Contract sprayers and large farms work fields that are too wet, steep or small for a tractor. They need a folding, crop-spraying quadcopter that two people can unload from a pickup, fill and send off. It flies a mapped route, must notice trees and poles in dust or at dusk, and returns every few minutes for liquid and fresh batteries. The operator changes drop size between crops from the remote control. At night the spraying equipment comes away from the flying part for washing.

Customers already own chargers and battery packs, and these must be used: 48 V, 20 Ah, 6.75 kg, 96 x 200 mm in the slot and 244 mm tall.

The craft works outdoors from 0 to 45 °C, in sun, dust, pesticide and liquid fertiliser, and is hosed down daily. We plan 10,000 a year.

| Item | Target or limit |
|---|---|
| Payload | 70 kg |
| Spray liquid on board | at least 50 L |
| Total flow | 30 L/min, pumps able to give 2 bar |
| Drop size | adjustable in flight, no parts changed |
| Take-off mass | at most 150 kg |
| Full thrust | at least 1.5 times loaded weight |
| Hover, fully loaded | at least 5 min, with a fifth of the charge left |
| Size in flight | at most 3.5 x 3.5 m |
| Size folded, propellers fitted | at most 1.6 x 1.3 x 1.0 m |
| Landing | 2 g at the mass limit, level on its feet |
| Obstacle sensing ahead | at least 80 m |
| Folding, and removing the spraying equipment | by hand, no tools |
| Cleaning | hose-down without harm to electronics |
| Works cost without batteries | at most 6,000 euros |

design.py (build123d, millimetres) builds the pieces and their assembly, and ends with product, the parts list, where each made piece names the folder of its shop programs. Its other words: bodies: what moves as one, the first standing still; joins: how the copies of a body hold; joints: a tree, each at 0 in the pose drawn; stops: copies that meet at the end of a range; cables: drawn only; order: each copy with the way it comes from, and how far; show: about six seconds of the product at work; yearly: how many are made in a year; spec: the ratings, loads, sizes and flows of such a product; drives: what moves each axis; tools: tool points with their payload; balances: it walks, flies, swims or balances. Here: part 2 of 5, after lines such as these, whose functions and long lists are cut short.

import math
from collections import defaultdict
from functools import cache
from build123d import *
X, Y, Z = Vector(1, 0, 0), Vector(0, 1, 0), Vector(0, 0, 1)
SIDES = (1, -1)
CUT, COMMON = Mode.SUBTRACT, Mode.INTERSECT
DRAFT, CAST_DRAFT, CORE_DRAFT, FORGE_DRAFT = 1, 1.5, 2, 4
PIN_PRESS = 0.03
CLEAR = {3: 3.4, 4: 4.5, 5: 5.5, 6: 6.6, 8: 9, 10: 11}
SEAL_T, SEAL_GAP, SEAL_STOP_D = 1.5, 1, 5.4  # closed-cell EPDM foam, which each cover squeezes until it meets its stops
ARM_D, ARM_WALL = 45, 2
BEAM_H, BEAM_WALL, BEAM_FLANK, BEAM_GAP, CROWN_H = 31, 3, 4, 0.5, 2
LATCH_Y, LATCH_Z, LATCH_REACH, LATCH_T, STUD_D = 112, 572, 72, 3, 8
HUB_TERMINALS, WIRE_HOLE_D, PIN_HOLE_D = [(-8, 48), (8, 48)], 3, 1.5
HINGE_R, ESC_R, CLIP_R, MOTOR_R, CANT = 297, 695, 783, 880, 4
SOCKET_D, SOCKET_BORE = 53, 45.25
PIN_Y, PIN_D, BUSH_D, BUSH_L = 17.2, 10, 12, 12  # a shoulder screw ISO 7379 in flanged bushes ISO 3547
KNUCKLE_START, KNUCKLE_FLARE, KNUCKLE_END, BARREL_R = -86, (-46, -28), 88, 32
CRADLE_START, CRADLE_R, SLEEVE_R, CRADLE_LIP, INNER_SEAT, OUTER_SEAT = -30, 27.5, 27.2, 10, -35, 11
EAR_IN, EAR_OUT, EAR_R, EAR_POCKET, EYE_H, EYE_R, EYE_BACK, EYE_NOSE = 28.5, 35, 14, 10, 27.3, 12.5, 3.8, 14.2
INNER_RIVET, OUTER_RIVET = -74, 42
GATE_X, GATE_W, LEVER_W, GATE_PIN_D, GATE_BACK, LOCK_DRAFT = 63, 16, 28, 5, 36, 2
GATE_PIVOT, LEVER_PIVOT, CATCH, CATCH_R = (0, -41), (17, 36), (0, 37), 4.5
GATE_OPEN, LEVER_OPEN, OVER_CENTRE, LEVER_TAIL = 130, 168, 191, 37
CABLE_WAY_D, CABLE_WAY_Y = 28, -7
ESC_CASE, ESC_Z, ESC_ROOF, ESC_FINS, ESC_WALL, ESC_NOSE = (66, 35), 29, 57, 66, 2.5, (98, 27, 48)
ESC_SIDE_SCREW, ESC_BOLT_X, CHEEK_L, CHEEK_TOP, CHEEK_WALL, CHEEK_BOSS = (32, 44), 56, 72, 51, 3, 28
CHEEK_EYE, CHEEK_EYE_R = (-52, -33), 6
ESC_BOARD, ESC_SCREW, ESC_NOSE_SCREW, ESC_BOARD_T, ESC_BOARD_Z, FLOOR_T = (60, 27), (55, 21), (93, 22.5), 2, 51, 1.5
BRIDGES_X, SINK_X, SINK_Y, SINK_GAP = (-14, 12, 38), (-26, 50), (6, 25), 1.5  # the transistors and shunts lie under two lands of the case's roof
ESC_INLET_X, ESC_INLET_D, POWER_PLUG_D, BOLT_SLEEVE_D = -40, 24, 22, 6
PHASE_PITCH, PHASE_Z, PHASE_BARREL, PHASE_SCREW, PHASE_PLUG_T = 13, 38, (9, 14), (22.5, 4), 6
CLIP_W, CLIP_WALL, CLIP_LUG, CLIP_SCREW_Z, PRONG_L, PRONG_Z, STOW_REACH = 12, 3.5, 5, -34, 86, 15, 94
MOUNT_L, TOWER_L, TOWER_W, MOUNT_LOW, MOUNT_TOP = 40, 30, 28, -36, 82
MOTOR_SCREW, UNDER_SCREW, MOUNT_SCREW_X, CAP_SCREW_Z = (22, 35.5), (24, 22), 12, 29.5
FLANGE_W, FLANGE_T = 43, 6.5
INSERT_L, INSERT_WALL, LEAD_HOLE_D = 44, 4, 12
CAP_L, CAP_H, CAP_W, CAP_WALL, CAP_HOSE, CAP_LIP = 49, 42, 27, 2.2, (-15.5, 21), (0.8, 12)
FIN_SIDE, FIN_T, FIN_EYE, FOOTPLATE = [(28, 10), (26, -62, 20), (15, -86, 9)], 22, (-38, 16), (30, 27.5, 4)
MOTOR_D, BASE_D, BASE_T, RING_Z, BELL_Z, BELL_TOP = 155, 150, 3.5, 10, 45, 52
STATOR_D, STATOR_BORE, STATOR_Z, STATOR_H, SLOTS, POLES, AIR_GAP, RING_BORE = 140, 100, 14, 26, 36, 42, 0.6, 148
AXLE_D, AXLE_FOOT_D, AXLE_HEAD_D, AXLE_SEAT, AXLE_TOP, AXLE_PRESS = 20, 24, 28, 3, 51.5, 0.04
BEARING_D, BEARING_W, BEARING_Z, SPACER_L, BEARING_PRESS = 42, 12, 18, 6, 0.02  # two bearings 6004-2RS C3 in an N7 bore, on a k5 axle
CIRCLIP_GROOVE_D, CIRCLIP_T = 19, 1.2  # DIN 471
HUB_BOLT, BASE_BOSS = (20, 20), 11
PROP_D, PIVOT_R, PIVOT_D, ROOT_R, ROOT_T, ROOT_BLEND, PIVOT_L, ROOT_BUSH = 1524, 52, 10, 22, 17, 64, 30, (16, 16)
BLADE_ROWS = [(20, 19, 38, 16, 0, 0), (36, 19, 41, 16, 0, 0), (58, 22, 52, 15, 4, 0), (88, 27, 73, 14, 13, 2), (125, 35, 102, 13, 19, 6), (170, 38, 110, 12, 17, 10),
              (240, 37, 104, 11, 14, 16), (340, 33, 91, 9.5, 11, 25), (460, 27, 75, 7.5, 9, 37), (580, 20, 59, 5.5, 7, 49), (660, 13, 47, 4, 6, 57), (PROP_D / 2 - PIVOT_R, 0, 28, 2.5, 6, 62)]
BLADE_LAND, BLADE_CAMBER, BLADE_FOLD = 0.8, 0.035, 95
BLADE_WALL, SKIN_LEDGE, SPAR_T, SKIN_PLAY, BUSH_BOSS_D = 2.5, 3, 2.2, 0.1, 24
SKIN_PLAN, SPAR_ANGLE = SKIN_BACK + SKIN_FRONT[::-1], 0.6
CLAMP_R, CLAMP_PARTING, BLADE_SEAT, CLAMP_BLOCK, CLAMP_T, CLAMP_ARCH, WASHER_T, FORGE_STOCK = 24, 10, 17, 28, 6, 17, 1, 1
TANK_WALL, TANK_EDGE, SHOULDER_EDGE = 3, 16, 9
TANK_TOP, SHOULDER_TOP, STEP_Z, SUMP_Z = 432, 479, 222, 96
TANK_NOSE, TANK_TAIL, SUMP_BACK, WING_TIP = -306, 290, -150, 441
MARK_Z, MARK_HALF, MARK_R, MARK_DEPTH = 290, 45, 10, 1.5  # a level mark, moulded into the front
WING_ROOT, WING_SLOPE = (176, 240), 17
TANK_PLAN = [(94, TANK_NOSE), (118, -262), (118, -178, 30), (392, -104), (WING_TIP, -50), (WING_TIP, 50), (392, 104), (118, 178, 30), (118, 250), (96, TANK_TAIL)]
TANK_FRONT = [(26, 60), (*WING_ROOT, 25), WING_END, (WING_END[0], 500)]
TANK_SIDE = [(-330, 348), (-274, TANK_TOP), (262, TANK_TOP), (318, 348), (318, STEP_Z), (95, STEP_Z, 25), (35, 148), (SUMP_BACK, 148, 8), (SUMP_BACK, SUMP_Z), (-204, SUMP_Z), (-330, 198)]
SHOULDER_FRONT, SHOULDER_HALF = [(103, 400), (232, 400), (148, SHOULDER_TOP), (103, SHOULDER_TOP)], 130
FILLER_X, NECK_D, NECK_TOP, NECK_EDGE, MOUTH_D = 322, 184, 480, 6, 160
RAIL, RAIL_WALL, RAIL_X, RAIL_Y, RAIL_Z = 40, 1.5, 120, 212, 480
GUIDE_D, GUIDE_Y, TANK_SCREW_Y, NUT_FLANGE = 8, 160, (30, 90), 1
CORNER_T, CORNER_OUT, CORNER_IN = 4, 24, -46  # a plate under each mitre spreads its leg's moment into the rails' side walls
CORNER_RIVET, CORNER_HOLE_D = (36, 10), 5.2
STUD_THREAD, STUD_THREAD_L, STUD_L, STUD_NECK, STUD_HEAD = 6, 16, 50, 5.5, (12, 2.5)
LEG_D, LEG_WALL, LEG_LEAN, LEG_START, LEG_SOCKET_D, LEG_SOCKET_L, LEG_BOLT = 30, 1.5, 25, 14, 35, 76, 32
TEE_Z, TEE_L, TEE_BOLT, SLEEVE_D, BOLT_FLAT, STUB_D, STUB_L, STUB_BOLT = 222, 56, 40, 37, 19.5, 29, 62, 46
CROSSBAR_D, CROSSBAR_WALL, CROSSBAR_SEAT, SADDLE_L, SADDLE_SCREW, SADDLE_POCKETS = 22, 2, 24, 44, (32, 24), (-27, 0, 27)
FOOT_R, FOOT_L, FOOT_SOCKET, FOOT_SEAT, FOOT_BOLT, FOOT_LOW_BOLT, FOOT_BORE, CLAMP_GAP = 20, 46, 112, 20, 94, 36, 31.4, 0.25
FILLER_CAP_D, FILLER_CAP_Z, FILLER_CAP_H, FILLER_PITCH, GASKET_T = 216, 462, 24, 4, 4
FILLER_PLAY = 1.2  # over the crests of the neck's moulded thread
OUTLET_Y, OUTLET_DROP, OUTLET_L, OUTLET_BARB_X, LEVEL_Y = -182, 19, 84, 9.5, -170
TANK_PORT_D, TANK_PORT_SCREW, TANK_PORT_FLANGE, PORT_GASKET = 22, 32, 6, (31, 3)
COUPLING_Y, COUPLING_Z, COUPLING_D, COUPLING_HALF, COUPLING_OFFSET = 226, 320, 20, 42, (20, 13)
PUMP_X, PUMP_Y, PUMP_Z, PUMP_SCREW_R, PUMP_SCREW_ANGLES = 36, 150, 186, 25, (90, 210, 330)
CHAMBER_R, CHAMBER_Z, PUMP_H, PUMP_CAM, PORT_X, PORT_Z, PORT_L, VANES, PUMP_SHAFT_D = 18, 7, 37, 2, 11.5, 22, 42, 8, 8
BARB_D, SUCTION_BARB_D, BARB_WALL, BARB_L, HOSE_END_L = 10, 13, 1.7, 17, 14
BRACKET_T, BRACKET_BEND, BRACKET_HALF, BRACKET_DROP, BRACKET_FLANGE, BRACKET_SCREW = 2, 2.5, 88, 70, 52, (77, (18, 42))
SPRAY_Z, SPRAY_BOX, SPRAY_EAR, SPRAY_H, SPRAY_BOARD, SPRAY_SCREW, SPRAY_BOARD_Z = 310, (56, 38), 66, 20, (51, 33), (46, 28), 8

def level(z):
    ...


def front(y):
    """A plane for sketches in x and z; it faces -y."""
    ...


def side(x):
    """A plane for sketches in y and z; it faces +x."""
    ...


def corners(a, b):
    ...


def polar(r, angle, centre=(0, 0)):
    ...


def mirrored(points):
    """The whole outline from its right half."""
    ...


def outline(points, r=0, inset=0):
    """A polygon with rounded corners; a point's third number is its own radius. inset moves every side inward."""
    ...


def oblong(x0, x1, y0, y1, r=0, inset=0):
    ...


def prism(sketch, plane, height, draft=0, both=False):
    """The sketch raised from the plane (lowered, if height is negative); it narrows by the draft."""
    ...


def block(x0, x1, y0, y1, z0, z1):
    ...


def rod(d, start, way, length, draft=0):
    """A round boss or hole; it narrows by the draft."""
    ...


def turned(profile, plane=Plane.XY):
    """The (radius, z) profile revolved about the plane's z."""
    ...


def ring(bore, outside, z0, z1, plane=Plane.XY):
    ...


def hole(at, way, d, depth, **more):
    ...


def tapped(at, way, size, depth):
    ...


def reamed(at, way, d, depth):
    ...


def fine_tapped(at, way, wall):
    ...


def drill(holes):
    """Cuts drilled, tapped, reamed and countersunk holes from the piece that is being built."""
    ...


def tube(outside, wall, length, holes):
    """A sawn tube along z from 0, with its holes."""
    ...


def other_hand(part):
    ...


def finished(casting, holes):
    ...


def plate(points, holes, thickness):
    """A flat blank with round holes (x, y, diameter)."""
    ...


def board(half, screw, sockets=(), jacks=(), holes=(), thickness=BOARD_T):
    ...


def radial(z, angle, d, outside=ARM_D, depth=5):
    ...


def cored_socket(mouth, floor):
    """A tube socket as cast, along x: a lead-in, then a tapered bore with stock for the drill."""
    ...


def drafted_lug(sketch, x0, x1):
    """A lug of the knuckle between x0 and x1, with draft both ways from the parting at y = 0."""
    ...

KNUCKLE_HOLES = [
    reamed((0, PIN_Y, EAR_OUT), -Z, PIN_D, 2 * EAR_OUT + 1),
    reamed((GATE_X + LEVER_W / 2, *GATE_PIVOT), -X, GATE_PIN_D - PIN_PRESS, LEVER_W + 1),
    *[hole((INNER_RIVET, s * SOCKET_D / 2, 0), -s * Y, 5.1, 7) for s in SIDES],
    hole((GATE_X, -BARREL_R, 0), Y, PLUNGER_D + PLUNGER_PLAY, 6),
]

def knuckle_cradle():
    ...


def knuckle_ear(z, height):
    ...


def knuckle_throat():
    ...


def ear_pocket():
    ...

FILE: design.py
@cache
def knuckle_casting():
    flare = turned([(0, -46), (25.5, -46), (BARREL_R - 1, INNER_SEAT, 3), (52, CRADLE_START + 7), (52, KNUCKLE_END), (0, KNUCKLE_END)], Plane.YZ)
    with BuildSketch() as catch:
        with Locations(CATCH):
            Circle(CATCH_R)
        add(outline([(-3, 30), (8, 30), (4, CATCH[1]), (-3, CATCH[1])]))
    with BuildPart() as piece:
        add(turned([(0, KNUCKLE_START), (SOCKET_D / 2, KNUCKLE_START, 1), (SOCKET_D / 2, KNUCKLE_FLARE[0], 6), (BARREL_R, KNUCKLE_FLARE[1], 6), (BARREL_R, KNUCKLE_END - 5, 3), (CRADLE_R - 1, KNUCKLE_END), (0, KNUCKLE_END)], Plane.YZ))
        extrude(outline([(CRADLE_START + 3, CRADLE_LIP), (100, CRADLE_LIP), (100, 40), (CRADLE_START - 8, 40), (CRADLE_START - 1, 34), (CRADLE_START, 20)]), 50, both=True, mode=CUT)
        add([knuckle_ear(s * EAR_OUT, -s * (EAR_OUT - 18)) & flare for s in SIDES])
        add(drafted_lug(catch.face(), GATE_X - GATE_W / 2, GATE_X + GATE_W / 2))
        for x in (GATE_X - LEVER_W / 2, GATE_X + GATE_W / 2 + 0.2):
            add(drafted_lug(outline(mirrored([(6, GATE_PIVOT[1] - 6.5, 6), (8, -29)])), x, x + (LEVER_W - GATE_W) / 2 - 0.2))
        add(knuckle_cradle(), mode=CUT)
        add([cored_socket(KNUCKLE_START, INNER_SEAT), knuckle_throat()], mode=CUT)
    return piece.part


@cache
def make_left_knuckle():
    with BuildPart() as piece:
        add(knuckle_casting())
        add(rod(SOCKET_BORE, (KNUCKLE_START, 0, 0), X, INNER_SEAT - KNUCKLE_START), mode=CUT)
        extrude(front(PIN_Y - EAR_POCKET) * ear_pocket(), 30, dir=Y, mode=CUT)
        drill(KNUCKLE_HOLES)
    return piece.part


def make_right_knuckle():
    return other_hand(make_left_knuckle())


SLEEVE_HOLES = [reamed((0, PIN_Y, EYE_H), -Z, BUSH_D, 2 * EYE_H + 1), hole((OUTER_RIVET, SOCKET_D / 2, 0), -Y, 5.1, 7)]


def sleeve_cable_way():
    return rod(CABLE_WAY_D, (OUTER_SEAT + 1, CABLE_WAY_Y, 0), -X, 10, 3) + rod(41.6, (OUTER_SEAT + 1, 0, 0), -X, 3.2, 5)


@cache
def sleeve_casting():
    with BuildPart() as eye:
        add(prism(outline([(-EYE_NOSE, EYE_BACK, 13), (OUTER_SEAT + 10, EYE_BACK, 2), (OUTER_SEAT - 3, PIN_Y + EYE_R, 12), (-EYE_NOSE, PIN_Y + EYE_R, 12)]), Plane.XY, EYE_H, CAST_DRAFT, both=True))
        for s in SIDES:
            split(bisect_by=Plane((BUSH_D / 2 + 1, 0, s * EYE_H), z_dir=(-1, 0, -3 * s)))
    with BuildPart() as piece:
        add(turned([(0, OUTER_SEAT - 6), (SOCKET_D / 2, OUTER_SEAT - 4, 2), (SOCKET_D / 2, 48), (SLEEVE_R, 50), (SLEEVE_R, KNUCKLE_END + 3, 1), (0, KNUCKLE_END + 3)], Plane.YZ))
        add(eye.part)
        add([cored_socket(KNUCKLE_END + 3, OUTER_SEAT), sleeve_cable_way()], mode=CUT)
        add([rod(BUSH_D - 0.6, (0, PIN_Y, s * EYE_H), -s * Z, EYE_H, 1.2) for s in SIDES], mode=CUT)
    return piece.part


def make_hinge_sleeve():
    with BuildPart() as piece:
        add(sleeve_casting())
        add(rod(SOCKET_BORE, (OUTER_SEAT, 0, 0), X, KNUCKLE_END), mode=CUT)
        drill(SLEEVE_HOLES)
    return piece.part


GATE_HOLES = [
    *[hole((*at, GATE_W), -Z, GATE_PIN_D + 0.1, GATE_W + 1) for at in (GATE_PIVOT, LEVER_PIVOT)],
    tapped((GATE_BACK, 0, GATE_W / 2), -X, 5, 10),  # its screw bears on the sleeve and sets the lever's snap
]
LEVER_HOLES = [reamed((*LEVER_PIVOT, LEVER_W), -Z, GATE_PIN_D - PIN_PRESS, LEVER_W + 1), fine_tapped((-LEVER_TAIL, 0, LEVER_W / 2), X, 4)]
LEVER_SLOT = LEVER_PIVOT[0] - 8


def gate_section():
    """A strap round the open side of the cradle; its heel meets the barrel when it hangs open."""
    arm, heel_r, drop = 8, 3, -GATE_PIVOT[1]
    touch = math.degrees(math.acos((arm ** 2 + drop ** 2 - (BARREL_R + heel_r) ** 2) / (2 * arm * drop)))
    with BuildSketch() as section:
        add(outline([(-5.5, -46.5, 5.4), (14, -44.5, 12), (GATE_BACK, -15, 34), (GATE_BACK, 13, 34), (23, 31, 8), (22.5, 41.5, 5.2), (11.5, 41.5, 5.2), (11.5, 33, 4), (14, 27, 4), (14, -29, 4), (10, -35.5, 4), (-5.5, -35.5, 5)]))
        with Locations(polar(arm / 2, 90 + touch + GATE_OPEN, GATE_PIVOT)):
            SlotCenterToCenter(arm, 2 * heel_r, rotation=90 + touch + GATE_OPEN)
        Circle(SLEEVE_R + 0.8, mode=CUT)
    return section.face()


def gate_forging():
    return prism(gate_section(), level(GATE_W / 2), GATE_W / 2, LOCK_DRAFT, both=True)


def make_lock_gate():
    return finished(gate_forging(), GATE_HOLES)


def lever_section():
    """A draw hook: its tooth passes the catch's dead centre just before its heel lies on the barrel, into which the plunger on its tail then springs."""
    with BuildSketch() as section:
        add(outline([(22.5, 30.5, 5.4), (22.5, 42, 6), (12, 47.5, 8), (-14, 47.5, 10), (-35, 22, 25), (-LEVER_TAIL, 9, 8), (-LEVER_TAIL, -7, 4), (-42, -13, 1.5), (-39, -15.5, 1.5),
                     (4 - LEVER_TAIL, -8.5, 6), (4 - LEVER_TAIL, 6, 6), (-31, 20, 20), (-17, 36.5, 4), (-6.5, 35), (-5.6, 38), (-5.6, 42.8, 2), (8, 42.8, 2), (11.5, 38, 2), (11.5, 30.5, 5.4)]))
        with Locations(polar(CATCH_R + 2, OVER_CENTRE, CATCH), polar(BARREL_R + 2, 168)):
            Circle(2)
    return section.face()


def lever_forging():
    return prism(lever_section(), level(LEVER_W / 2), LEVER_W / 2, LOCK_DRAFT, both=True)


def make_lock_lever():
    with BuildPart() as piece:
        add(lever_forging())
        add(block(LEVER_SLOT, 30, 20, 60, (LEVER_W - GATE_W) / 2 - 0.2, (LEVER_W + GATE_W) / 2 + 0.2), mode=CUT)
        drill(LEVER_HOLES)
    return piece.part


ESC_FLOOR_Z = ESC_Z - SEAL_GAP - FLOOR_T
ESC_NOSE_SCREWS = [(ESC_NOSE_SCREW[0], s * ESC_NOSE_SCREW[1]) for s in SIDES]
NOSE_WALL_AT = Pos(ESC_NOSE[0], 0, ESC_Z) * Rot(0, -CAST_DRAFT, 0) * Pos(0, 0, PHASE_Z - ESC_Z) * Plane.YZ.location
PHASE_SCREWS = [(s * PHASE_SCREW[0], PHASE_SCREW[1]) for s in SIDES]
ESC_CASE_HOLES = [
    *[tapped((x, y, ESC_SIDE_SCREW[1]), (0, -y / ESC_CASE[1], 0), 4, 9) for x, y in corners(ESC_SIDE_SCREW[0], ESC_CASE[1])],
    *[tapped((x, y, ESC_BOARD_Z), Z, 3, 11.5) for x, y in corners(*ESC_SCREW)],
    *[tapped((x, y, ESC_Z - SEAL_GAP), Z, 3, 7.5) for x, y in ESC_NOSE_SCREWS],
    *[tapped((NOSE_WALL_AT * Pos(x, y)).position, -Plane(NOSE_WALL_AT).z_dir, 3, 10) for x, y in PHASE_SCREWS],
    *[hole((NOSE_WALL_AT * Pos(k * PHASE_PITCH, 0)).position, -Plane(NOSE_WALL_AT).z_dir, PHASE_BARREL[0] + 0.2, 4) for k in (-1, 0, 1)],
]
ESC_PLAN = [(-ESC_CASE[0], -ESC_CASE[1], 6), (ESC_CASE[0], -ESC_CASE[1], 6), (ESC_CASE[0], -ESC_NOSE[1], 1), (ESC_NOSE[0], -ESC_NOSE[1], 4),
            (ESC_NOSE[0], ESC_NOSE[1], 4), (ESC_CASE[0], ESC_NOSE[1], 1), (ESC_CASE[0], ESC_CASE[1], 6), (-ESC_CASE[0], ESC_CASE[1], 6)]
ESC_FLOOR_HOLES = [*[(x, y, CLEAR[3]) for x, y in corners(*ESC_SCREW) + ESC_NOSE_SCREWS], (ESC_INLET_X, 0, POWER_PLUG_D + 0.6)]


@cache
def esc_casting():
    (l, w), (nose, nose_w, nose_top), ceiling = ESC_CASE, ESC_NOSE, ESC_ROOF - ESC_WALL
    with BuildPart() as piece:
        add(prism(oblong(-l, l, -w, w, 6), level(ESC_Z), ESC_ROOF - ESC_Z, CAST_DRAFT))
        add(prism(oblong(0, nose, -nose_w, nose_w, 4), level(ESC_Z), nose_top - ESC_Z, CAST_DRAFT))
        add([prism(oblong(x - 1.4, x + 1.4, 3 - w, w - 3, 1), level(ESC_ROOF), ESC_FINS - ESC_ROOF, 3) for x in [-ESC_SCREW[0], *range(-45, 46, 9), ESC_SCREW[0]]])
        add([rod(8, (x, y, ESC_ROOF), Z, ESC_FINS - ESC_ROOF, 3) for x, y in corners(*ESC_SCREW)])
        add(prism(oblong(-l, l, -w, w, 6, ESC_WALL), level(ESC_Z), ceiling - ESC_Z, CORE_DRAFT), mode=CUT)
        add(prism(oblong(0, nose, -nose_w, nose_w, 4, ESC_WALL), level(ESC_Z), nose_top - ESC_WALL - ESC_Z, 2.5), mode=CUT)
        add([prism(oblong(x - 5, x + 5, y, y * 0.83, 1.5), level(ceiling), ESC_Z + 9 - ceiling, CORE_DRAFT) for x, y in corners(ESC_SIDE_SCREW[0], w - 1.4)])
        add([rod(7.4, (x, y, ceiling), -Z, ceiling - ESC_BOARD_Z, 10) for x, y in corners(*ESC_SCREW)])
        add([prism(oblong(SINK_X[0], ESC_SCREW[0], s * SINK_Y[0], s * (SINK_Y[1] + 0.5), 2), level(ceiling), ESC_BOARD_Z + SINK_GAP - ceiling, 10) for s in SIDES])
        for x, y in ESC_NOSE_SCREWS:
            add(prism(oblong(x - 4, nose - 1.2, y - math.copysign(4, y), math.copysign(nose_w - 1.2, y), 3), level(nose_top - ESC_WALL), ESC_Z + ESC_WALL - nose_top, CORE_DRAFT))
            add(rod(SEAL_STOP_D, (x, y, ESC_Z), -Z, SEAL_GAP, 10))
    return piece.part


def make_controller_case():
    return finished(esc_casting(), ESC_CASE_HOLES)


def make_controller_floor():
    return plate(ESC_PLAN, ESC_FLOOR_HOLES, FLOOR_T)


def make_controller_gasket():
    """A whole sheet: it seals the case's rim and the flange of the power socket."""
    return plate(ESC_PLAN, [*[(x, y, 6) for x, y in corners(*ESC_SCREW)], *[(x, y, SEAL_STOP_D) for x, y in ESC_NOSE_SCREWS], (ESC_INLET_X, 0, POWER_PLUG_D)], SEAL_T)


POWER_PLUG_PINS = [(2, 5.2, 5.8), (2, -5.2, 5.8), (-6.5, -4.5, 1), (-8, -1.5, 1), (-8, 1.5, 1), (-6.5, 4.5, 1)]
TERMINAL_PINS = [(x, y, PIN_HOLE_D) for x in (0, -3, 3) for y in (0, -3, 3)]


def make_controller_board():
    patterns = [(ESC_INLET_X, POWER_PLUG_PINS), *[(x, TERMINAL_PINS) for x in BRIDGES_X]]
    return board(ESC_BOARD, ESC_SCREW, holes=[(at + x, y, d) for at, pins in patterns for x, y, d in pins], thickness=ESC_BOARD_T)


def cheek_body():
    w = ESC_CASE[1] + CHEEK_WALL
    with BuildPart() as body:
        with BuildSketch(Plane.YZ):
            Circle(ARM_D / 2 + CHEEK_WALL)
            add(outline([(0, 8), (20, 8), (w, 22, 5), (w, CHEEK_TOP - 0.3), (0, CHEEK_TOP + 3)]))
        extrude(amount=CHEEK_L, both=True)
        add(prism(oblong(-CHEEK_L, CHEEK_L, -40, 60), front(BEAM_GAP), -50, DRAFT), mode=COMMON)
    return body.part


def make_controller_cheek():
    r, w, top = ARM_D / 2, ESC_CASE[1], CHEEK_TOP
    lean = (top - ESC_Z) * math.tan(math.radians(CAST_DRAFT))
    with BuildPart() as room:
        add(prism(outline([(0, 11), (19, 11), (w, 23.5, 2), (w, ESC_Z), (w - lean, top), (w - lean, top + 5), (0, top + 5)]), Plane.YZ, CHEEK_L + 1, both=True))
        add([prism(oblong(x - 1.4, x + 1.4, 0, ESC_FLOOR_Z - 0.2), front(w + 1), w + 1, 0.6) for x in (-66, 0, 66)], mode=CUT)
    with BuildPart() as piece:
        add(cheek_body())
        add([rod(12, (s * ESC_BOLT_X, r - 1, 0), Y, CHEEK_BOSS - r + 1, 4) for s in SIDES])
        add([room.part, rod(ARM_D, (-CHEEK_L - 1, 0, 0), X, 2 * CHEEK_L + 2)], mode=CUT)
        add([rod(4.7, (s * x, y, z), -Y, 8, DRAFT) for s in SIDES for x, y, z in ((ESC_BOLT_X, CHEEK_BOSS, 0), (ESC_SIDE_SCREW[0], w + CHEEK_WALL, ESC_SIDE_SCREW[1]))], mode=CUT)
    return piece.part


def cheek_eye():
    x, z = CHEEK_EYE
    return prism(outline([(x - CHEEK_EYE_R, -24), (x - CHEEK_EYE_R, z - CHEEK_EYE_R, 4), (x + CHEEK_EYE_R, z - CHEEK_EYE_R, 4), (x + CHEEK_EYE_R, -24)]), front(BEAM_GAP), -CHEEK_WALL, 2)


def make_eye_cheek():
    """The other cheek, with an eye for the strap that ties the folded blades."""
    with BuildPart() as piece:
        add([make_controller_cheek(), cheek_eye()])
        add(rod(5, (CHEEK_EYE[0], BEAM_GAP + CHEEK_WALL, CHEEK_EYE[1]), -Y, CHEEK_WALL, 2), mode=CUT)
    return piece.part


CLIP_HOLES = [hole((CLIP_LUG, CLIP_SCREW_Z, 0), -X, CLEAR[4], 2 * CLIP_LUG + 1)]


def collar(limb):
    """A slit ring that a screw draws tight on the arm, with a limb along x; drafted both ways from its middle."""
    r, half = ARM_D / 2, CLIP_W / 2
    with BuildPart() as piece:
        add(turned([(0, -half), (r + CLIP_WALL - 0.15, -half), (r + CLIP_WALL, 0), (r + CLIP_WALL - 0.15, half), (0, half)]))
        add([prism(sketch, Plane.XY, half, DRAFT, both=True) for sketch in (oblong(-CLIP_LUG, CLIP_LUG, CLIP_SCREW_Z - 7, -r, 2), *limb)])
        add([rod(ARM_D + 0.12, (0, 0, s * half), -s * Z, half, 0.573) for s in SIDES], mode=CUT)
        add([prism(oblong(-1.1, 1.1, -50, -10), level(s * half), -s * half, DRAFT) for s in SIDES], mode=CUT)
    return piece.part


def blade_rest_moulding():
    return collar([Pos(0, PRONG_Z) * outline([(14, -2), (PRONG_L - 12, -2, 8), (PRONG_L - 2, -5, 1.5), (PRONG_L, 5, 1.5), (PRONG_L - 4, 6, 1.5), (PRONG_L - 5.5, 0, 1), (PRONG_L - 12, 2, 8), (14, 2)]),
                   outline([(23.5, -7), (42, PRONG_Z), (38, PRONG_Z), (22, -4)])])


def make_blade_rest():
    return finished(blade_rest_moulding(), CLIP_HOLES)


def stow_clip_moulding():
    centre = polar(STOW_REACH, -CANT)
    jaws = [[(*polar(r / math.cos(math.radians(18)), a, centre), r / 2) for a in range(108, 253, 36)] for r in (ARM_D / 2 + 2, ARM_D / 2 + 6)]
    tips = [[(*polar(r, a, centre), 1) for r in (ARM_D / 2, ARM_D / 2 + 4.5)] for a in (68, 292)]
    struts = [outline([(20, s * 10), (STOW_REACH - 23, centre[1] + s * 10), (STOW_REACH - 23, centre[1] + s * 14), (19, s * 14)]) for s in SIDES]
    return collar([outline([tips[0][0], *jaws[0], *tips[1], *jaws[1][::-1], tips[0][1]]), *struts])


def make_stow_clip():
    return finished(stow_clip_moulding(), CLIP_HOLES)


MOUNT_FLANK = TOWER_W - MOUNT_SCREW_X * math.tan(math.radians(DRAFT))
FLANGE_SEAT = MOUNT_TOP - FLANGE_T + MOTOR_SCREW[0] * math.tan(math.radians(DRAFT))
MOUNT_HOLES = [
    *[hole((x, y, FLANGE_SEAT), Z, CLEAR[5], FLANGE_T + 1, countersink=11.25) for x, y in corners(*MOTOR_SCREW)],
    *[tapped((x, y, MOUNT_LOW), Z, 4, 8) for x, y in corners(*UNDER_SCREW)],
    *[tapped((MOUNT_L, 0, s * CAP_SCREW_Z), -X, 4, 9) for s in SIDES],
    *[hole((x, y, 0), (0, -y / MOUNT_FLANK, 0), CLEAR[4], 8, countersink=9) for x, y in corners(MOUNT_SCREW_X, MOUNT_FLANK)],
    hole((0, 0, MOUNT_LOW), Z, LEAD_HOLE_D, 17),
]


def mount_cores():
    """The hollow under the tube, and the pilot holes of the four screw bosses round it."""
    (x, y), l, w = (v - 4.2 for v in UNDER_SCREW), TOWER_L - 3, TOWER_W - 3.4
    plan = mirrored([(x, -w), (x, -y), (l, -y), (l, y), (x, y), (x, w)])
    pocket = prism(outline(plan, 3), level(MOUNT_LOW), 20, CORE_DRAFT) - rod(SOCKET_D - 1, (-MOUNT_L, 0, 0), X, 2 * MOUNT_L)
    return [pocket, *[rod(3, (*at, MOUNT_LOW), Z, 7, CAST_DRAFT) for at in corners(*UNDER_SCREW)]]


@cache
def mount_casting():
    window = [(1.5, 26.4), (10, 26.4), (24.6, 13.3), (24.6, MOUNT_TOP - 5), (1.5, MOUNT_TOP - 5)]
    recess = [(19.5, -26), (24.6, -26), (24.6, -12.6), (19.5, -18.4)]
    with BuildPart() as piece:
        extrude(level(MOUNT_LOW) * outline(mirrored([(0, -TOWER_W), (TOWER_L, 0.52 - TOWER_W), (TOWER_L, TOWER_W - 0.52), (0, TOWER_W)])), MOUNT_TOP - MOUNT_LOW)
        add(prism(oblong(-FLANGE_W, FLANGE_W, MOUNT_TOP - FLANGE_T, MOUNT_TOP + 2), Plane.YZ, TOWER_L, DRAFT, both=True))
        split(bisect_by=level(MOUNT_TOP), keep=Keep.BOTTOM)
        add([prism(outline([(s * y, z) for y, z in window], 2), side(-TOWER_L), 2 * TOWER_L - 3, DRAFT) for s in SIDES], mode=CUT)
        add([prism(outline([(s * y, z) for y, z in recess], 1.2), side(k * TOWER_L), -7 * k, 3) for s, k in corners(1, 1)], mode=CUT)
        add([rod(SOCKET_D - 1, (s * TOWER_L, 0, 0), s * X, MOUNT_L - TOWER_L, CORE_DRAFT) for s in SIDES])
        add(prism(oblong(-4.5, 4.5, MOUNT_LOW + 0.5, -MOUNT_LOW - 0.5, 4), side(TOWER_L), MOUNT_L - TOWER_L, CORE_DRAFT))
        add([*mount_cores(), rod(AXLE_HEAD_D + 0.5, (0, 0, MOUNT_TOP), -Z, 2.5, 4), *[cored_socket(s * MOUNT_L, -s * 0.4) for s in SIDES]], mode=CUT)
    return piece.part


def make_motor_mount():
    with BuildPart() as piece:
        add(mount_casting())
        add(rod(SOCKET_BORE, (-MOUNT_L, 0, 0), X, 2 * MOUNT_L), mode=CUT)
        drill(MOUNT_HOLES)
    return piece.part


CAP_HOLES = [hole((CAP_HOSE[0], -CAP_H, CAP_HOSE[1]), Y, 15, 13)]


def end_cap_moulding():
    plan = mirrored([(CAP_W - 11, -CAP_H), (CAP_W, 13 - CAP_H), (CAP_W, CAP_H - 13), (CAP_W - 11, CAP_H)])
    with BuildPart() as room:
        add(prism(outline(plan, 9, CAP_WALL), Plane.XY, CAP_L - CAP_WALL, 2.5))
        fillet(room.faces().sort_by(Axis.Z)[-1].edges(), 2)
        add([prism(oblong(-7, 7, s * (CAP_SCREW_Z - 7), s * (CAP_H + 10), 6.9), level(CAP_L), -CAP_L, 0.7) for s in SIDES], mode=CUT)
    with BuildPart() as piece:
        add(prism(outline(plan, 9), Plane.XY, CAP_L, 2.5))
        fillet(piece.faces().sort_by(Axis.Z)[-1].edges(), 4)
        add(prism(outline(plan, 9, -CAP_LIP[0]), Plane.XY, CAP_LIP[1], 2.5))
        add(room.part, mode=CUT)
        add([prism(oblong(-4.9, 4.9, s * (CAP_SCREW_Z - 4.9), s * (CAP_H + 10), 4.8), level(CAP_L), 3 - CAP_L, 0.7) for s in SIDES], mode=CUT)
        add([rod(CLEAR[4], (0, s * CAP_SCREW_Z, 0), Z, 3) for s in SIDES], mode=CUT)
        add([prism(oblong(x - 1.2, x + 1.2, -24, 24, 1), level(CAP_L), 1, 10) for x in (-11, 11)])
    return piece.part


def make_end_cap():
    return finished(end_cap_moulding(), CAP_HOLES)


FIN_HOLES = [hole((0, FIN_T / 2, FIN_EYE[0]), -Y, FIN_EYE[1], FIN_T + 1)]


def fin_body(inset):
    with BuildPart() as body:
        extrude(Plane.XZ * outline(mirrored(FIN_SIDE), inset=inset), FIN_T, both=True)
        extrude(Plane.YZ * outline(mirrored([(FIN_T / 2, 20), (FIN_T / 2 - 3, -100)]), inset=inset), 40, both=True, mode=COMMON)
        fillet([e for e in sharp_edges(body.part) if e.center().Z < 0], 5 - inset)
        split(bisect_by=Plane.XY, keep=Keep.BOTTOM)
    return body.part


def fin_moulding():
    l, w, t = FOOTPLATE
    with BuildPart() as piece:
        add([prism(oblong(-l, l, -w, w, 5), Plane.XY, -t, 2), fin_body(0)])
        add(fin_body(2.5), mode=CUT)
        add([rod(4.6, (x, y, 0), -Z, t, DRAFT) for x, y in corners(*UNDER_SCREW)], mode=CUT)
    return piece.part


def make_fin():
    return finished(fin_moulding(), FIN_HOLES)


# ---------------------------------------------------------------- Motor

BEARINGS_TOP = BEARING_Z + 2 * BEARING_W + SPACER_L
STATOR_SEAT_D, SPIGOT_D = STATOR_BORE - 0.06, RING_BORE - 0.06
BASE_HOLES = [tapped((x, y, 0), Z, 5, BASE_BOSS + 2) for x, y in corners(*MOTOR_SCREW)]


def vent(r0, r1, angle, half):
    return outline([polar(r, angle + a) for r, a in ((r0, -half), (r1, -half), (r1, half), (r0, half))], 3)


@cache
def base_casting():
    r, seat, top = BASE_D / 2, STATOR_BORE / 2, STATOR_Z + STATOR_H
    with BuildPart() as piece:
        revolve(Plane.XZ * outline([
            (AXLE_HEAD_D / 2 + 0.6, 0), (r, 0), (r - 0.3, RING_Z - 1.5), (r - 2.6, RING_Z - 1.5), (r - 3, BASE_T, 1), (seat + 2.4, BASE_T, 1), (seat + 2, STATOR_Z + 0.4), (seat + 0.9, STATOR_Z + 0.4),
            (seat + 0.4, top), (seat - 2.4, top), (seat - 3.5, BASE_T, 1), (18.5, BASE_T, 1), (18, 7, 1), (15.6, 7.5, 1), (15.2, BEARING_Z - 1), (AXLE_FOOT_D / 2 - 1.1, BEARING_Z - 1),
            (AXLE_FOOT_D / 2 - 0.4, AXLE_SEAT + 1), (AXLE_FOOT_D / 2 + 0.6, AXLE_SEAT), (AXLE_HEAD_D / 2 + 0.3, AXLE_SEAT)]), Axis.Z)
        rib = prism(oblong(14, seat - 1, -1.8, 1.8), level(BASE_T), 9, 3)
        with PolarLocations(0, 4):
            add(rib)
        add([prism(vent(55, 70, a, 11), level(BASE_T), -BASE_T, 5) for a in range(0, 360, 30)], mode=CUT)
        inner = math.hypot(*MOTOR_SCREW) - 6
        boss = prism(outline([(inner, -6, 5.5), (seat - 2, -6), (seat - 2, 6), (inner, 6, 5.5)]), level(BASE_T), BASE_BOSS - BASE_T, 3)
        add([Rot(0, 0, math.degrees(math.atan2(y, x))) * boss for x, y in corners(*MOTOR_SCREW)])
        add([rod(4, (x, y, BASE_BOSS), -Z, BASE_BOSS, CAST_DRAFT) for x, y in corners(*MOTOR_SCREW)], mode=CUT)
    return piece.part


def make_motor_base():
    seat, top = STATOR_SEAT_D / 2, STATOR_Z + STATOR_H
    with BuildPart() as piece:
        add(base_casting())
        revolve(Plane.XZ * outline([(seat, STATOR_Z), (seat + 4, STATOR_Z), (seat + 4, top), (seat - 0.5, top), (seat, top - 0.5)]), Axis.Z, mode=CUT)
        add(rod(AXLE_FOOT_D - AXLE_PRESS, (0, 0, 0), Z, top), mode=CUT)
        drill(BASE_HOLES)
    return piece.part


def make_motor_axle():
    """The bearings' shoulder and the circlip's groove are both its own, so no cast face is in their stack."""
    r, foot, head, groove = AXLE_D / 2, AXLE_FOOT_D / 2, AXLE_HEAD_D / 2, CIRCLIP_GROOVE_D / 2
    with BuildPart() as piece:
        revolve(Plane.XZ * outline([(6, -2), (head, -2), (head, AXLE_SEAT), (foot, AXLE_SEAT), (foot, BEARING_Z - 0.4), (foot - 0.4, BEARING_Z), (r, BEARING_Z), (r, BEARINGS_TOP), (groove, BEARINGS_TOP),
                                    (groove, BEARINGS_TOP + CIRCLIP_T + 0.1), (r, BEARINGS_TOP + CIRCLIP_T + 0.1), (r, AXLE_TOP - 0.5), (r - 0.5, AXLE_TOP), (6, AXLE_TOP)]), Axis.Z)
    return piece.part


BELL_HOLES = [tapped((x, y, BELL_TOP), -Z, 5, 15) for x, y in corners(*HUB_BOLT)]


@cache
def bell_casting():
    r, spigot, seat = MOTOR_D / 2, RING_BORE / 2, BEARING_D / 2
    with BuildPart() as piece:
        revolve(Plane.XZ * outline([
            (seat + 0.6, BELL_TOP), (38, BELL_TOP, 3), (44, BELL_TOP - 2.5, 3), (r - 3, BELL_TOP - 2.5, 2), (r - 0.1, BELL_Z + 2), (r, BELL_Z - 0.4), (spigot + 0.6, BELL_Z - 0.4), (spigot + 0.4, BELL_Z - 4),
            (spigot - 2.6, BELL_Z - 4), (spigot - 3, BELL_TOP - 5.5, 1), (43, BELL_TOP - 5.5, 3), (37, BELL_TOP - 4, 3), (seat + 4.6, BELL_TOP - 4, 1.5), (seat + 3.6, BEARING_Z - 3),
            (seat - 2.4, BEARING_Z - 3), (seat - 2.7, BEARING_Z + 0.4), (seat - 1.2, BEARING_Z + 0.4), (seat - 0.3, BELL_TOP - 0.9)]), Axis.Z)
        add([rod(11, (x, y, BELL_TOP - 3), -Z, 10, 3) for x, y in corners(*HUB_BOLT)])
        add([rod(4, (x, y, BELL_TOP - 13), Z, 13, CAST_DRAFT) for x, y in corners(*HUB_BOLT)], mode=CUT)
        add([prism(vent(49, 66, a, 6), level(BELL_TOP - 5.5), 3, 5) for a in range(0, 360, 45)], mode=CUT)
    return piece.part


def make_motor_bell():
    with BuildPart() as piece:
        add(bell_casting())
        add([rod(BEARING_D - BEARING_PRESS, (0, 0, BEARING_Z), Z, BELL_TOP), ring(SPIGOT_D, MOTOR_D + 2, BELL_Z - 5, BELL_Z)], mode=CUT)
        drill(BELL_HOLES)
    return piece.part


def make_outer_spacer():
    return tube(BEARING_D - 0.1, 2.45, SPACER_L, [])


def make_inner_spacer():
    return tube(25, 2.4, SPACER_L, [])


# ---------------------------------------------------------------- Propeller

def aerofoil(x, lead, chord, thick, pitch, rise):
    """A cambered section, thickest at a quarter of its chord, with a small land at each edge, where the mould parts; the neck is fuller and blunter."""
    slope, camber = math.tan(math.radians(pitch)), BLADE_CAMBER * chord * min(pitch / 10, 1)
    steps, tail = [0, 0.03, 0.11, 0.25, 0.5, 0.75, 1], 1 + min(x / BLADE_ROWS[4][0], 1) / 2
    crest = 1 / (1 + 2 * tail)
    land, skins = max(BLADE_LAND, thick / 2 - x / 14), []
    for s in SIDES:
        half = [land / 2 + (thick - land) / 2 * math.sqrt(t / crest) * ((1 - t) / (1 - crest)) ** tail for t in steps]
        skins.append([Vector(x, lead - t * chord, rise + (lead - t * chord) * slope + 4 * camber * t * (1 - t) + s * h) for t, h in zip(steps, half)])
    upper, lower = skins
    spread = [t ** 0.8 for t in steps]
    return Wire([Edge.make_spline(upper, parameters=spread), Edge.make_line(upper[-1], lower[-1]), Edge.make_spline(lower, parameters=spread), Edge.make_line(lower[0], upper[0])])


@cache
def blade_wing():
    return Solid.make_loft([aerofoil(*row) for row in BLADE_ROWS])


BLADE_HOLES = [hole((0, 0, ROOT_T / 2), -Z, ROOT_BUSH[0] - 0.25, ROOT_T + 1, ream=ROOT_BUSH[0] - PIN_PRESS)]


@cache
def blade_form():
    """The root's flat faces run out into the neck."""
    plan = [(-ROOT_R, -ROOT_R, 20), (ROOT_BLEND, -ROOT_R), (ROOT_BLEND, 15), (28, ROOT_R, 20), (-ROOT_R, ROOT_R, 20)]
    wedge = [(-ROOT_R - 1, -ROOT_T / 2), (ROOT_R + 5, -ROOT_T / 2, 40), (ROOT_BLEND + 1, -1.5), (ROOT_BLEND + 1, 1.5), (ROOT_R + 5, ROOT_T / 2, 40), (-ROOT_R - 1, ROOT_T / 2)]
    with BuildPart() as form:
        add(prism(outline(plan), Plane.XY, ROOT_T / 2 + 1, 3, both=True))
        extrude(Plane.XZ * outline(wedge), ROOT_R + 1, both=True, mode=COMMON)
        add(blade_wing())
    return form.part


def skin_room(inset):
    """What lies under the ledge."""
    with BuildPart() as room:
        extrude(level(-30) * outline(SKIN_PLAN, inset=inset), 100)
        add(Pos(0, 0, BLADE_WALL) * blade_form(), mode=CUT)
    return room.solids().sort_by(Axis.Z)[0]

@cache
def blade_moulding():
    with BuildSketch() as bays:
        add(outline(SKIN_PLAN, inset=SKIN_LEDGE))
        Circle(BUSH_BOSS_D / 2, mode=CUT)
        Rectangle(PROP_D, SPAR_T, SPAR_ANGLE, mode=CUT)
        for angle in (60, 120):
            Rectangle(3 * ROOT_R, SPAR_T, angle, mode=CUT)
    with BuildPart() as cores:
        add([prism(bay, level(-14), 66, 0.7) for bay in bays.faces()])
        add(Pos(0, 0, -BLADE_WALL) * blade_form(), mode=COMMON)
    with BuildPart() as piece:
        add(blade_form())
        add(skin_room(0), mode=CUT)
        add(cores.part, mode=CUT)
        add(rod(ROOT_BUSH[0] - 0.6, (0, 0, -ROOT_T / 2), Z, ROOT_T, DRAFT), mode=CUT)
    return piece.part


@cache
def make_blade_ccw():
    return finished(blade_moulding(), BLADE_HOLES)


def make_blade_cw():
    return other_hand(make_blade_ccw())


@cache
def make_blade_skin_ccw():
    with BuildPart() as piece:
        add(blade_form())
        add(skin_room(SKIN_PLAY), mode=COMMON)
        add(rod(ROOT_BUSH[0] + SKIN_PLAY, (0, 0, 0), -Z, ROOT_T), mode=CUT)
    return piece.part


def make_blade_skin_cw():
    return other_hand(make_blade_skin_ccw())


CLAMP_TOP = BLADE_SEAT + ROOT_T + 2 * WASHER_T
PIVOT_HOLE_D = PIVOT_D + 0.1
ARCH_HOLES = [hole((0, 6, CLAMP_T + 7), -Y, 9, 13)]


def clamp_plan():
    tip, waist = PIVOT_R + CLAMP_R, CLAMP_BLOCK + 3
    return outline(mirrored([(waist, -waist, 20), (tip, 3 - CLAMP_R, 20), (tip, CLAMP_R - 3, 20), (waist, waist, 20)]))


@cache
def lower_clamp_forging():
    seat, top = BLADE_SEAT + FORGE_STOCK, CLAMP_TOP + FORGE_STOCK
    with BuildPart() as piece:
        add(prism(clamp_plan(), level(CLAMP_PARTING), seat - CLAMP_PARTING, FORGE_DRAFT))
        add(prism(outline(corners(CLAMP_BLOCK - 0.5, CLAMP_BLOCK - 0.5), 8), level(seat), top - seat, FORGE_DRAFT))
        add(prism(outline(corners(CLAMP_BLOCK, CLAMP_BLOCK), 9), level(CLAMP_PARTING), -CLAMP_PARTING - FORGE_STOCK, FORGE_DRAFT))
        fillet([e for f in piece.faces().filter_by(Plane.XY) for w in f.inner_wires() for e in w.edges()], 2)
        add(turned([(0, 9), (16, 9, 5), (18.5, top), (0, top)]), mode=CUT)
    return piece.part


def make_lower_clamp():
    with BuildPart() as piece:
        add(lower_clamp_forging())
        add(block(-100, 100, -50, 50, 0, CLAMP_TOP), mode=COMMON)
        add([block(s * (CLAMP_BLOCK + 1), s * 100, -50, 50, BLADE_SEAT, CLAMP_TOP) for s in SIDES], mode=CUT)
        add(rod(BEARING_D, (0, 0, 0), Z, BEARINGS_TOP + SPACER_L - BELL_TOP), mode=CUT)
        add([rod(CLEAR[5], (x, y, 0), Z, CLAMP_TOP) for x, y in corners(*HUB_BOLT)], mode=CUT)
        add([rod(PIVOT_HOLE_D, (s * PIVOT_R, 0, 0), Z, CLAMP_TOP) for s in SIDES], mode=CUT)
    return piece.part


@cache
def upper_clamp_forging():
    with BuildPart() as arch:
        extrude(Plane.XZ * outline([(-32, CLAMP_T - 1), (32, CLAMP_T - 1), (0, CLAMP_T + CLAMP_ARCH + 2, 10)]), 10, both=True)
        add(prism(oblong(-40, 40, -5.5, 5.5), level(CLAMP_T - 1), 25, FORGE_DRAFT), mode=COMMON)
    with BuildPart() as piece:
        add(prism(clamp_plan(), level(-FORGE_STOCK), CLAMP_T + FORGE_STOCK, FORGE_DRAFT))
        fillet(piece.faces().sort_by(Axis.Z)[-1].edges(), 1.5)
        add(arch.part)
    return piece.part


def make_upper_clamp():
    with BuildPart() as piece:
        add(upper_clamp_forging())
        split(bisect_by=Plane.XY)
        add([rod(CLEAR[5], (x, y, 0), Z, CLAMP_T) for x, y in corners(*HUB_BOLT)], mode=CUT)
        add([rod(PIVOT_HOLE_D, (s * PIVOT_R, 0, 0), Z, CLAMP_T) for s in SIDES], mode=CUT)
        drill(ARCH_HOLES)
    return piece.part


# ---------------------------------------------------------------- Tank

def sharp_edges(part):
    faces = defaultdict(list)
    for face in part.faces():
        for edge in face.edges():
            faces[edge].append(face)
    return [e for e, pair in faces.items() if len(pair) == 2 and pair[0].normal_at(e @ 0.5).dot(pair[1].normal_at(e @ 0.5)) < 0.995]


@cache
def tank_body(inset=0):
    """The tank's outer body, or with an inset the room inside it."""
    with BuildPart() as shoulder:
        extrude(Plane.XZ * outline(SHOULDER_FRONT, inset=inset), SHOULDER_HALF - inset, both=True)
        fillet(shoulder.edges(), SHOULDER_EDGE - inset)
        mirror(about=Plane.YZ)
    neck = [(0, TANK_TOP - 20), (NECK_D / 2 - inset, TANK_TOP - 20), (NECK_D / 2 - inset, NECK_TOP - inset, NECK_EDGE - inset), (0, NECK_TOP - inset)]
    with BuildPart() as body:
        extrude(outline(mirrored(TANK_PLAN), inset=inset), 500)
        extrude(Plane.XZ * outline(mirrored(TANK_FRONT), inset=inset), 400, both=True, mode=COMMON)
        extrude(Plane.YZ * outline(TANK_SIDE, inset=inset), 500, both=True, mode=COMMON)
        fillet(sharp_edges(body.part), TANK_EDGE - inset)
        add([shoulder.part, *[turned(neck, Plane((s * FILLER_X, 0, 0))) for s in SIDES]])
        fillet(sharp_edges(body.part), 6 + inset)
        r, half = MARK_R + inset, MARK_HALF + inset
        add(turned([(0, -half), (r, -half, r - 1), (r, half, r - 1), (0, half)], Plane((0, TANK_NOSE + MARK_DEPTH - MARK_R, MARK_Z), x_dir=-Y, z_dir=X)), mode=CUT)
    return body.part


# ---------------------------------------------------------------- Spray module

LEG_RISE = math.cos(math.radians(LEG_LEAN))
LEG_SPREAD = math.sin(math.radians(LEG_LEAN)) / math.sqrt(2)
TEE_S, FOOT_S = (RAIL_Z - TEE_Z) / LEG_RISE, (RAIL_Z - FOOT_R) / LEG_RISE
LEG_L = round(FOOT_S - FOOT_SEAT - LEG_START)
LEG_END = FOOT_S - FOOT_SEAT
FORE_AFT = Vector(0, math.sqrt(1 - LEG_SPREAD ** 2), LEG_SPREAD)  # the crossbar's way in a leg's frame
CROSSBAR_X, CROSSBAR_L = RAIL_X + TEE_S * LEG_SPREAD, round(2 * (RAIL_Y + TEE_S * LEG_SPREAD - CROSSBAR_SEAT) - 1)
WING_NORMAL = Vector(-math.sin(math.radians(WING_SLOPE)), 0, math.cos(math.radians(WING_SLOPE)))
SADDLE_H = Vector(WING_ROOT[0] - CROSSBAR_X, 0, WING_ROOT[1] - TEE_Z).dot(WING_NORMAL) - NUT_FLANGE
SADDLES = [Rot(0, 0, a) * Plane((CROSSBAR_X, 0, TEE_Z), x_dir=-Y, z_dir=WING_NORMAL).location for a in (0, 180)]
BRACKET_AT = Pos(0, PUMP_Y, STEP_Z - NUT_FLANGE)
BRACKET_SCREWS = [(s * BRACKET_SCREW[0], y) for s in SIDES for y in BRACKET_SCREW[1]]
SPRAY_AT = Plane((0, TANK_TAIL + NUT_FLANGE, SPRAY_Z), x_dir=-X, z_dir=Y).location
FLIP = Rot(180, 0, 0)
TANK_SCREWS = [at for y in TANK_SCREW_Y for at in corners(RAIL_X, y)]
TANK_PORTS = [Pos(0, OUTLET_Y, SUMP_Z) * Rot(0, 180, 0), Pos(0, LEVEL_Y, TANK_TOP)]
COUPLING_NUTS = {s: Plane((s * TANK_PLAN[1][0], COUPLING_Y, COUPLING_Z), x_dir=-Y, z_dir=s * X).location for s in SIDES}
TANK_NUTS = [
    *[Pos(x, y, SHOULDER_TOP) for x, y in TANK_SCREWS],
    *[at * Pos(s * SADDLE_SCREW[0], SADDLE_SCREW[1], SADDLE_H + NUT_FLANGE) * FLIP for at in SADDLES for s in SIDES],
    *[BRACKET_AT * Pos(x, y, NUT_FLANGE) * FLIP for x, y in BRACKET_SCREWS],
    *[SPRAY_AT * Pos(s * SPRAY_EAR, 0, -NUT_FLANGE) for s in SIDES],
    *[at * Pos(s * TANK_PORT_SCREW, 0, 0) for at in TANK_PORTS for s in SIDES],
    *COUPLING_NUTS.values(),
]
TANK_HOLES = [hole(at.position, -Plane(at).z_dir, d, 5) for spots, d in ((TANK_NUTS, 7), (TANK_PORTS, TANK_PORT_D)) for at in spots]


def make_tank():
    with BuildPart() as piece:
        add(tank_body())
        add(tank_body(TANK_WALL), mode=CUT)
        add([rod(MOUTH_D, (s * FILLER_X, 0, NECK_TOP), -Z, 10) for s in SIDES], mode=CUT)
        drill(TANK_HOLES)
    return piece.part


def make_filler_cap():
    r, neck, top, w = FILLER_CAP_D / 2 - 1.5, (NECK_D + FILLER_PLAY) / 2, FILLER_CAP_H, 2.8
    with BuildPart() as piece:
        revolve(Plane.XZ * outline([(4, top), (r - 0.5, top, 3), (r, 0), (r - w, 0), (r - w - 0.5, top - w), (neck + w + 0.3, top - w), (neck + w, 0), (neck + 0.18, 0), (neck, top - w), (4, top - w)]), Axis.Z)
        rib = prism(oblong(r - 2, r + 1.5, -7, 7, 1), Plane.XY, top - 4, DRAFT)
        with PolarLocations(0, 20):
            add(rib)
    return piece.part


def make_cap_gasket():
    return tube(NECK_D + FILLER_PLAY + 0.08, (NECK_D - MOUTH_D) / 2 + 2, GASKET_T, [])


def corner_holes(half):
    return [hole((x, -RAIL / 2, z), Y, CORNER_HOLE_D, 3) for x, z in corners(CORNER_RIVET[1], half - CORNER_RIVET[0])]


# In a rail's own frame z runs along it, x points outward and y is up.
SIDE_RAIL_HOLES = [
    *[hole((0, -RAIL / 2, s * y), Y, CLEAR[6], 3) for s in SIDES for y in TANK_SCREW_Y],
    *[hole((0, RAIL / 2, s * y), -Y, 12, 3) for s in SIDES for y in TANK_SCREW_Y],
    *[hole((k * RAIL / 2, 0, s * LATCH_Y), -k * X, d, 3) for s in SIDES for k, d in ((1, STUD_THREAD + 0.1), (-1, 10.2))],
    reamed((0, RAIL / 2, -GUIDE_Y), -Y, GUIDE_D - PIN_PRESS, RAIL + 1),
    *corner_holes(RAIL_Y),
]
CROSS_RAIL_HOLES = corner_holes(RAIL_X)
CORNER_PLATE_HOLES = [(*(-CORNER_RIVET[0], s * CORNER_RIVET[1])[::k], CORNER_HOLE_D) for s in SIDES for k in SIDES]
CORNER_PLATE = [(CORNER_OUT, CORNER_OUT, 6), (CORNER_IN, CORNER_OUT, 5), (CORNER_IN, -CORNER_OUT, 5), (-CORNER_OUT, CORNER_IN, 5), (CORNER_OUT, CORNER_IN, 5)]


def rail(half, holes):
    with BuildPart() as piece:
        with BuildSketch():
            RectangleRounded(RAIL, RAIL, 2)
            RectangleRounded(RAIL - 2 * RAIL_WALL, RAIL - 2 * RAIL_WALL, 2 - RAIL_WALL, mode=CUT)
        extrude(amount=half + RAIL, both=True)
        extrude(Plane.XZ * outline([(-RAIL, RAIL - half), (RAIL, -RAIL - half), (RAIL, RAIL + half), (-RAIL, half - RAIL)]), RAIL, both=True, mode=COMMON)
        drill(holes)
    return piece.part


def make_side_rail():
    return rail(RAIL_Y, SIDE_RAIL_HOLES)


def make_cross_rail():
    return rail(RAIL_X, CROSS_RAIL_HOLES)


def make_corner_plate():
    return plate(CORNER_PLATE, CORNER_PLATE_HOLES, CORNER_T)


def cross_hole(z, outside, angle=0):
    return radial(z, angle, CLEAR[4], outside, outside + 1)


SOCKET_TWIST = math.degrees(math.atan(LEG_RISE))
LEG_SOCKET_WALL, LEG_SOCKET_CUT = (LEG_SOCKET_D - LEG_D) / 2 - 0.1, LEG_SOCKET_L - CORNER_T / LEG_RISE
LEG_HOLES = [cross_hole(LEG_END - s, LEG_D) for s in (LEG_BOLT, TEE_S - TEE_BOLT, TEE_S + TEE_BOLT, FOOT_S - FOOT_BOLT, FOOT_S - FOOT_LOW_BOLT)]
CROSSBAR_HOLES = [cross_hole(CROSSBAR_L / 2 + s * (RAIL_Y + TEE_S * LEG_SPREAD - STUB_BOLT), CROSSBAR_D) for s in SIDES]


def leg_socket_holes(hand):
    return [cross_hole(LEG_SOCKET_L - LEG_BOLT, LEG_SOCKET_D, hand * SOCKET_TWIST)]


def leg_socket(hand):
    with BuildPart() as piece:
        add(tube(LEG_SOCKET_D, LEG_SOCKET_WALL, LEG_SOCKET_L + 20, leg_socket_holes(hand)))
        split(bisect_by=Plane((0, 0, LEG_SOCKET_CUT), z_dir=(math.sin(math.radians(LEG_LEAN)), 0, LEG_RISE)), keep=Keep.BOTTOM)
    return piece.part


def make_left_leg_socket():
    return leg_socket(1)


def make_right_leg_socket():
    return leg_socket(-1)


def make_leg():
    return tube(LEG_D, LEG_WALL, LEG_L, LEG_HOLES)


def make_crossbar():
    return tube(CROSSBAR_D, CROSSBAR_WALL, CROSSBAR_L, CROSSBAR_HOLES)


def socket_core(d, floor, way, length):
    """The bore of a moulded tube socket, from its floor out to its mouth."""
    return rod(d + 0.1 + 2 * length * math.tan(math.radians(0.5)), Vector(floor) + way * length, -way, length, 0.5)


def bolt_pads(centre, flat):
    return [rod(13, centre, s * X, flat, 3) for s in SIDES]


def bolt_cores(centre, flat):
    return [rod(4.7, Vector(centre) + X * (s * flat), -s * X, flat - 4, 0.5) for s in SIDES]


def sleeve_body(d, z0, z1, way=Z, cone=1.5):
    """A round body or bore with coned ends, which give it draft across its axis."""
    return turned([(0, z0), (d / 2, z0 + cone), (d / 2, z1 - cone), (0, z1)], Plane((0, 0, 0), x_dir=X.cross(way), z_dir=way))


def clamp_half(whole, s):
    """One of the two halves that the bolts draw onto the tubes."""
    with BuildPart() as piece:
        add(whole)
        split(bisect_by=Plane((s * CLAMP_GAP, 0, 0), z_dir=s * X))
    return piece.part


def tee_bodies():
    return [sleeve_body(SLEEVE_D, -TEE_L, TEE_L), sleeve_body(STUB_D, 0, STUB_L, FORE_AFT)]


@cache
def leg_tee():
    bolts = [(Z * TEE_BOLT, BOLT_FLAT), (Z * -TEE_BOLT, BOLT_FLAT), (FORE_AFT * STUB_BOLT, BOLT_FLAT - 4)]
    with BuildPart() as whole:
        add(tee_bodies())
        add([pad for bolt in bolts for pad in bolt_pads(*bolt)])
        add([sleeve_body(LEG_D, -TEE_L - 5, TEE_L + 5), sleeve_body(CROSSBAR_D, 0, STUB_L + 5, FORE_AFT)], mode=CUT)
        add([core for bolt in bolts for core in bolt_cores(*bolt)], mode=CUT)
    return whole.part


def make_left_tee_half():
    return clamp_half(leg_tee(), 1)


def make_right_tee_half():
    return clamp_half(leg_tee(), -1)


def foot_bodies():
    return [sleeve_body(SLEEVE_D, 0, FOOT_SOCKET), sleeve_body(2 * FOOT_R - 1.4, -FOOT_L, FOOT_L, FORE_AFT, 0.2)]


@cache
def foot():
    bolts = [(Z * FOOT_BOLT, BOLT_FLAT), (Z * FOOT_LOW_BOLT, BOLT_FLAT)]
    with BuildPart() as whole:
        add(foot_bodies())
        add([pad for bolt in bolts for pad in bolt_pads(*bolt)])
        add([sleeve_body(LEG_D, 0, FOOT_SOCKET + 5), sleeve_body(FOOT_BORE, -FOOT_L - 5, FOOT_L + 5, FORE_AFT)], mode=CUT)
        add([core for bolt in bolts for core in bolt_cores(*bolt)], mode=CUT)
    return whole.part


def make_left_foot_half():
    return clamp_half(foot(), 1)


def make_right_foot_half():
    return clamp_half(foot(), -1)


def make_foot_cap():
    with BuildPart() as piece:
        revolve(Plane.XZ * outline([(12, -14), (15, -14), (16, -12), (16, 0), (FOOT_R, 0), (FOOT_R, 20, 16), (0, 20), (0, 15), (11.5, 15, 9)]), Axis.Z)
    return piece.part


def saddle_cores(more=0):
    return [socket_core(CROSSBAR_D, (0, 0, 0), s * X, SADDLE_L + more) for s in SIDES]


SADDLE_HOLES = [hole((x, -STUB_D / 2, STUB_D / 2 + 2.8), Y, 5.5, STUB_D + 1) for x in SADDLE_POCKETS]


def saddle_moulding():
    r = STUB_D / 2
    with BuildPart() as piece:
        add(prism(outline(mirrored([(r - 0.3, -r, r - 0.5), (r + 0.5, SADDLE_H)])), Plane.YZ, SADDLE_L, both=True))
        add(prism(oblong(2 - SADDLE_L, SADDLE_L - 2, -30, 30), level(SADDLE_H), -50, DRAFT), mode=COMMON)
        add(prism(oblong(-SADDLE_L, SADDLE_L, -r - 1.5, SADDLE_SCREW[1] + 8, 3), level(SADDLE_H), -4, 2))
        add([prism(oblong(x - 12.3, x + 12.3, 2.4 - r, r - 2.4, 1.5), level(SADDLE_H), -SADDLE_H, DRAFT) - rod(2 * r - 1, (-SADDLE_L, 0, 0), X, 2 * SADDLE_L) for x in SADDLE_POCKETS], mode=CUT)
        add(saddle_cores(), mode=CUT)
        add([rod(5.7, (s * SADDLE_SCREW[0], SADDLE_SCREW[1], SADDLE_H), -Z, 4, DRAFT) for s in SIDES], mode=CUT)
    return piece.part


def make_tank_saddle():
    return finished(saddle_moulding(), SADDLE_HOLES)


def make_latch_stud():
    r, head, top = STUD_THREAD / 2, STUD_HEAD[0] / 2, STUD_NECK + STUD_HEAD[1]
    with BuildPart() as piece:
        revolve(Plane.XZ * outline([(0, -STUD_L), (r, -STUD_L), (r, 0), (STUD_D / 2, 0), (STUD_D / 2, STUD_NECK), (head, STUD_NECK), (head, top, 1), (0, top)]), Axis.Z)
    return piece.part


PUMP_SCREWS = [polar(PUMP_SCREW_R, a) for a in PUMP_SCREW_ANGLES]
PUMP_DROP = STEP_Z - NUT_FLANGE - PUMP_Z
BRACKET_WEB_HOLES = [(s * PUMP_X + x, y - PUMP_DROP, d) for s in SIDES for x, y, d in [(0, 0, 20.2), *[(*p, CLEAR[3]) for p in PUMP_SCREWS]]]


def make_pump_bracket():
    t = BRACKET_T
    with BuildPart() as piece:
        extrude(Plane.YZ * outline([(0, -BRACKET_DROP), (t, -BRACKET_DROP), (t, -t, BRACKET_BEND), (BRACKET_FLANGE, -t), (BRACKET_FLANGE, 0), (0, 0, BRACKET_BEND + t)]), BRACKET_HALF, both=True)
        fillet(piece.edges().filter_by(Axis.Y).group_by(Axis.Z)[0] + piece.edges().filter_by(Axis.Z).group_by(Axis.Y)[-1], 8)
        add([rod(d, (x, 0, z), Y, t) for x, z, d in BRACKET_WEB_HOLES], mode=CUT)
        add([rod(CLEAR[5], (x, y, 0), -Z, t) for x, y in BRACKET_SCREWS], mode=CUT)
    return piece.part


PUMP_PORTS = [(-PORT_X, SUCTION_BARB_D), (PORT_X, BARB_D)]


def hose_barb(d, tip, way, length=BARB_L):
    """A spigot with a bead behind its tip."""
    r = d / 2
    return turned([(0, -length), (r, -length), (r, -6), (r + 0.6, -5), (r - 0.2, -0.3), (r - 1, 0), (0, 0)], Plane(tip, x_dir=X, z_dir=way))


def pump_ports(more=0):
    return [socket_core(d - 2 * BARB_WALL, (x, -7, PORT_Z), -Y, PORT_L - 7 + more) for x, d in PUMP_PORTS]
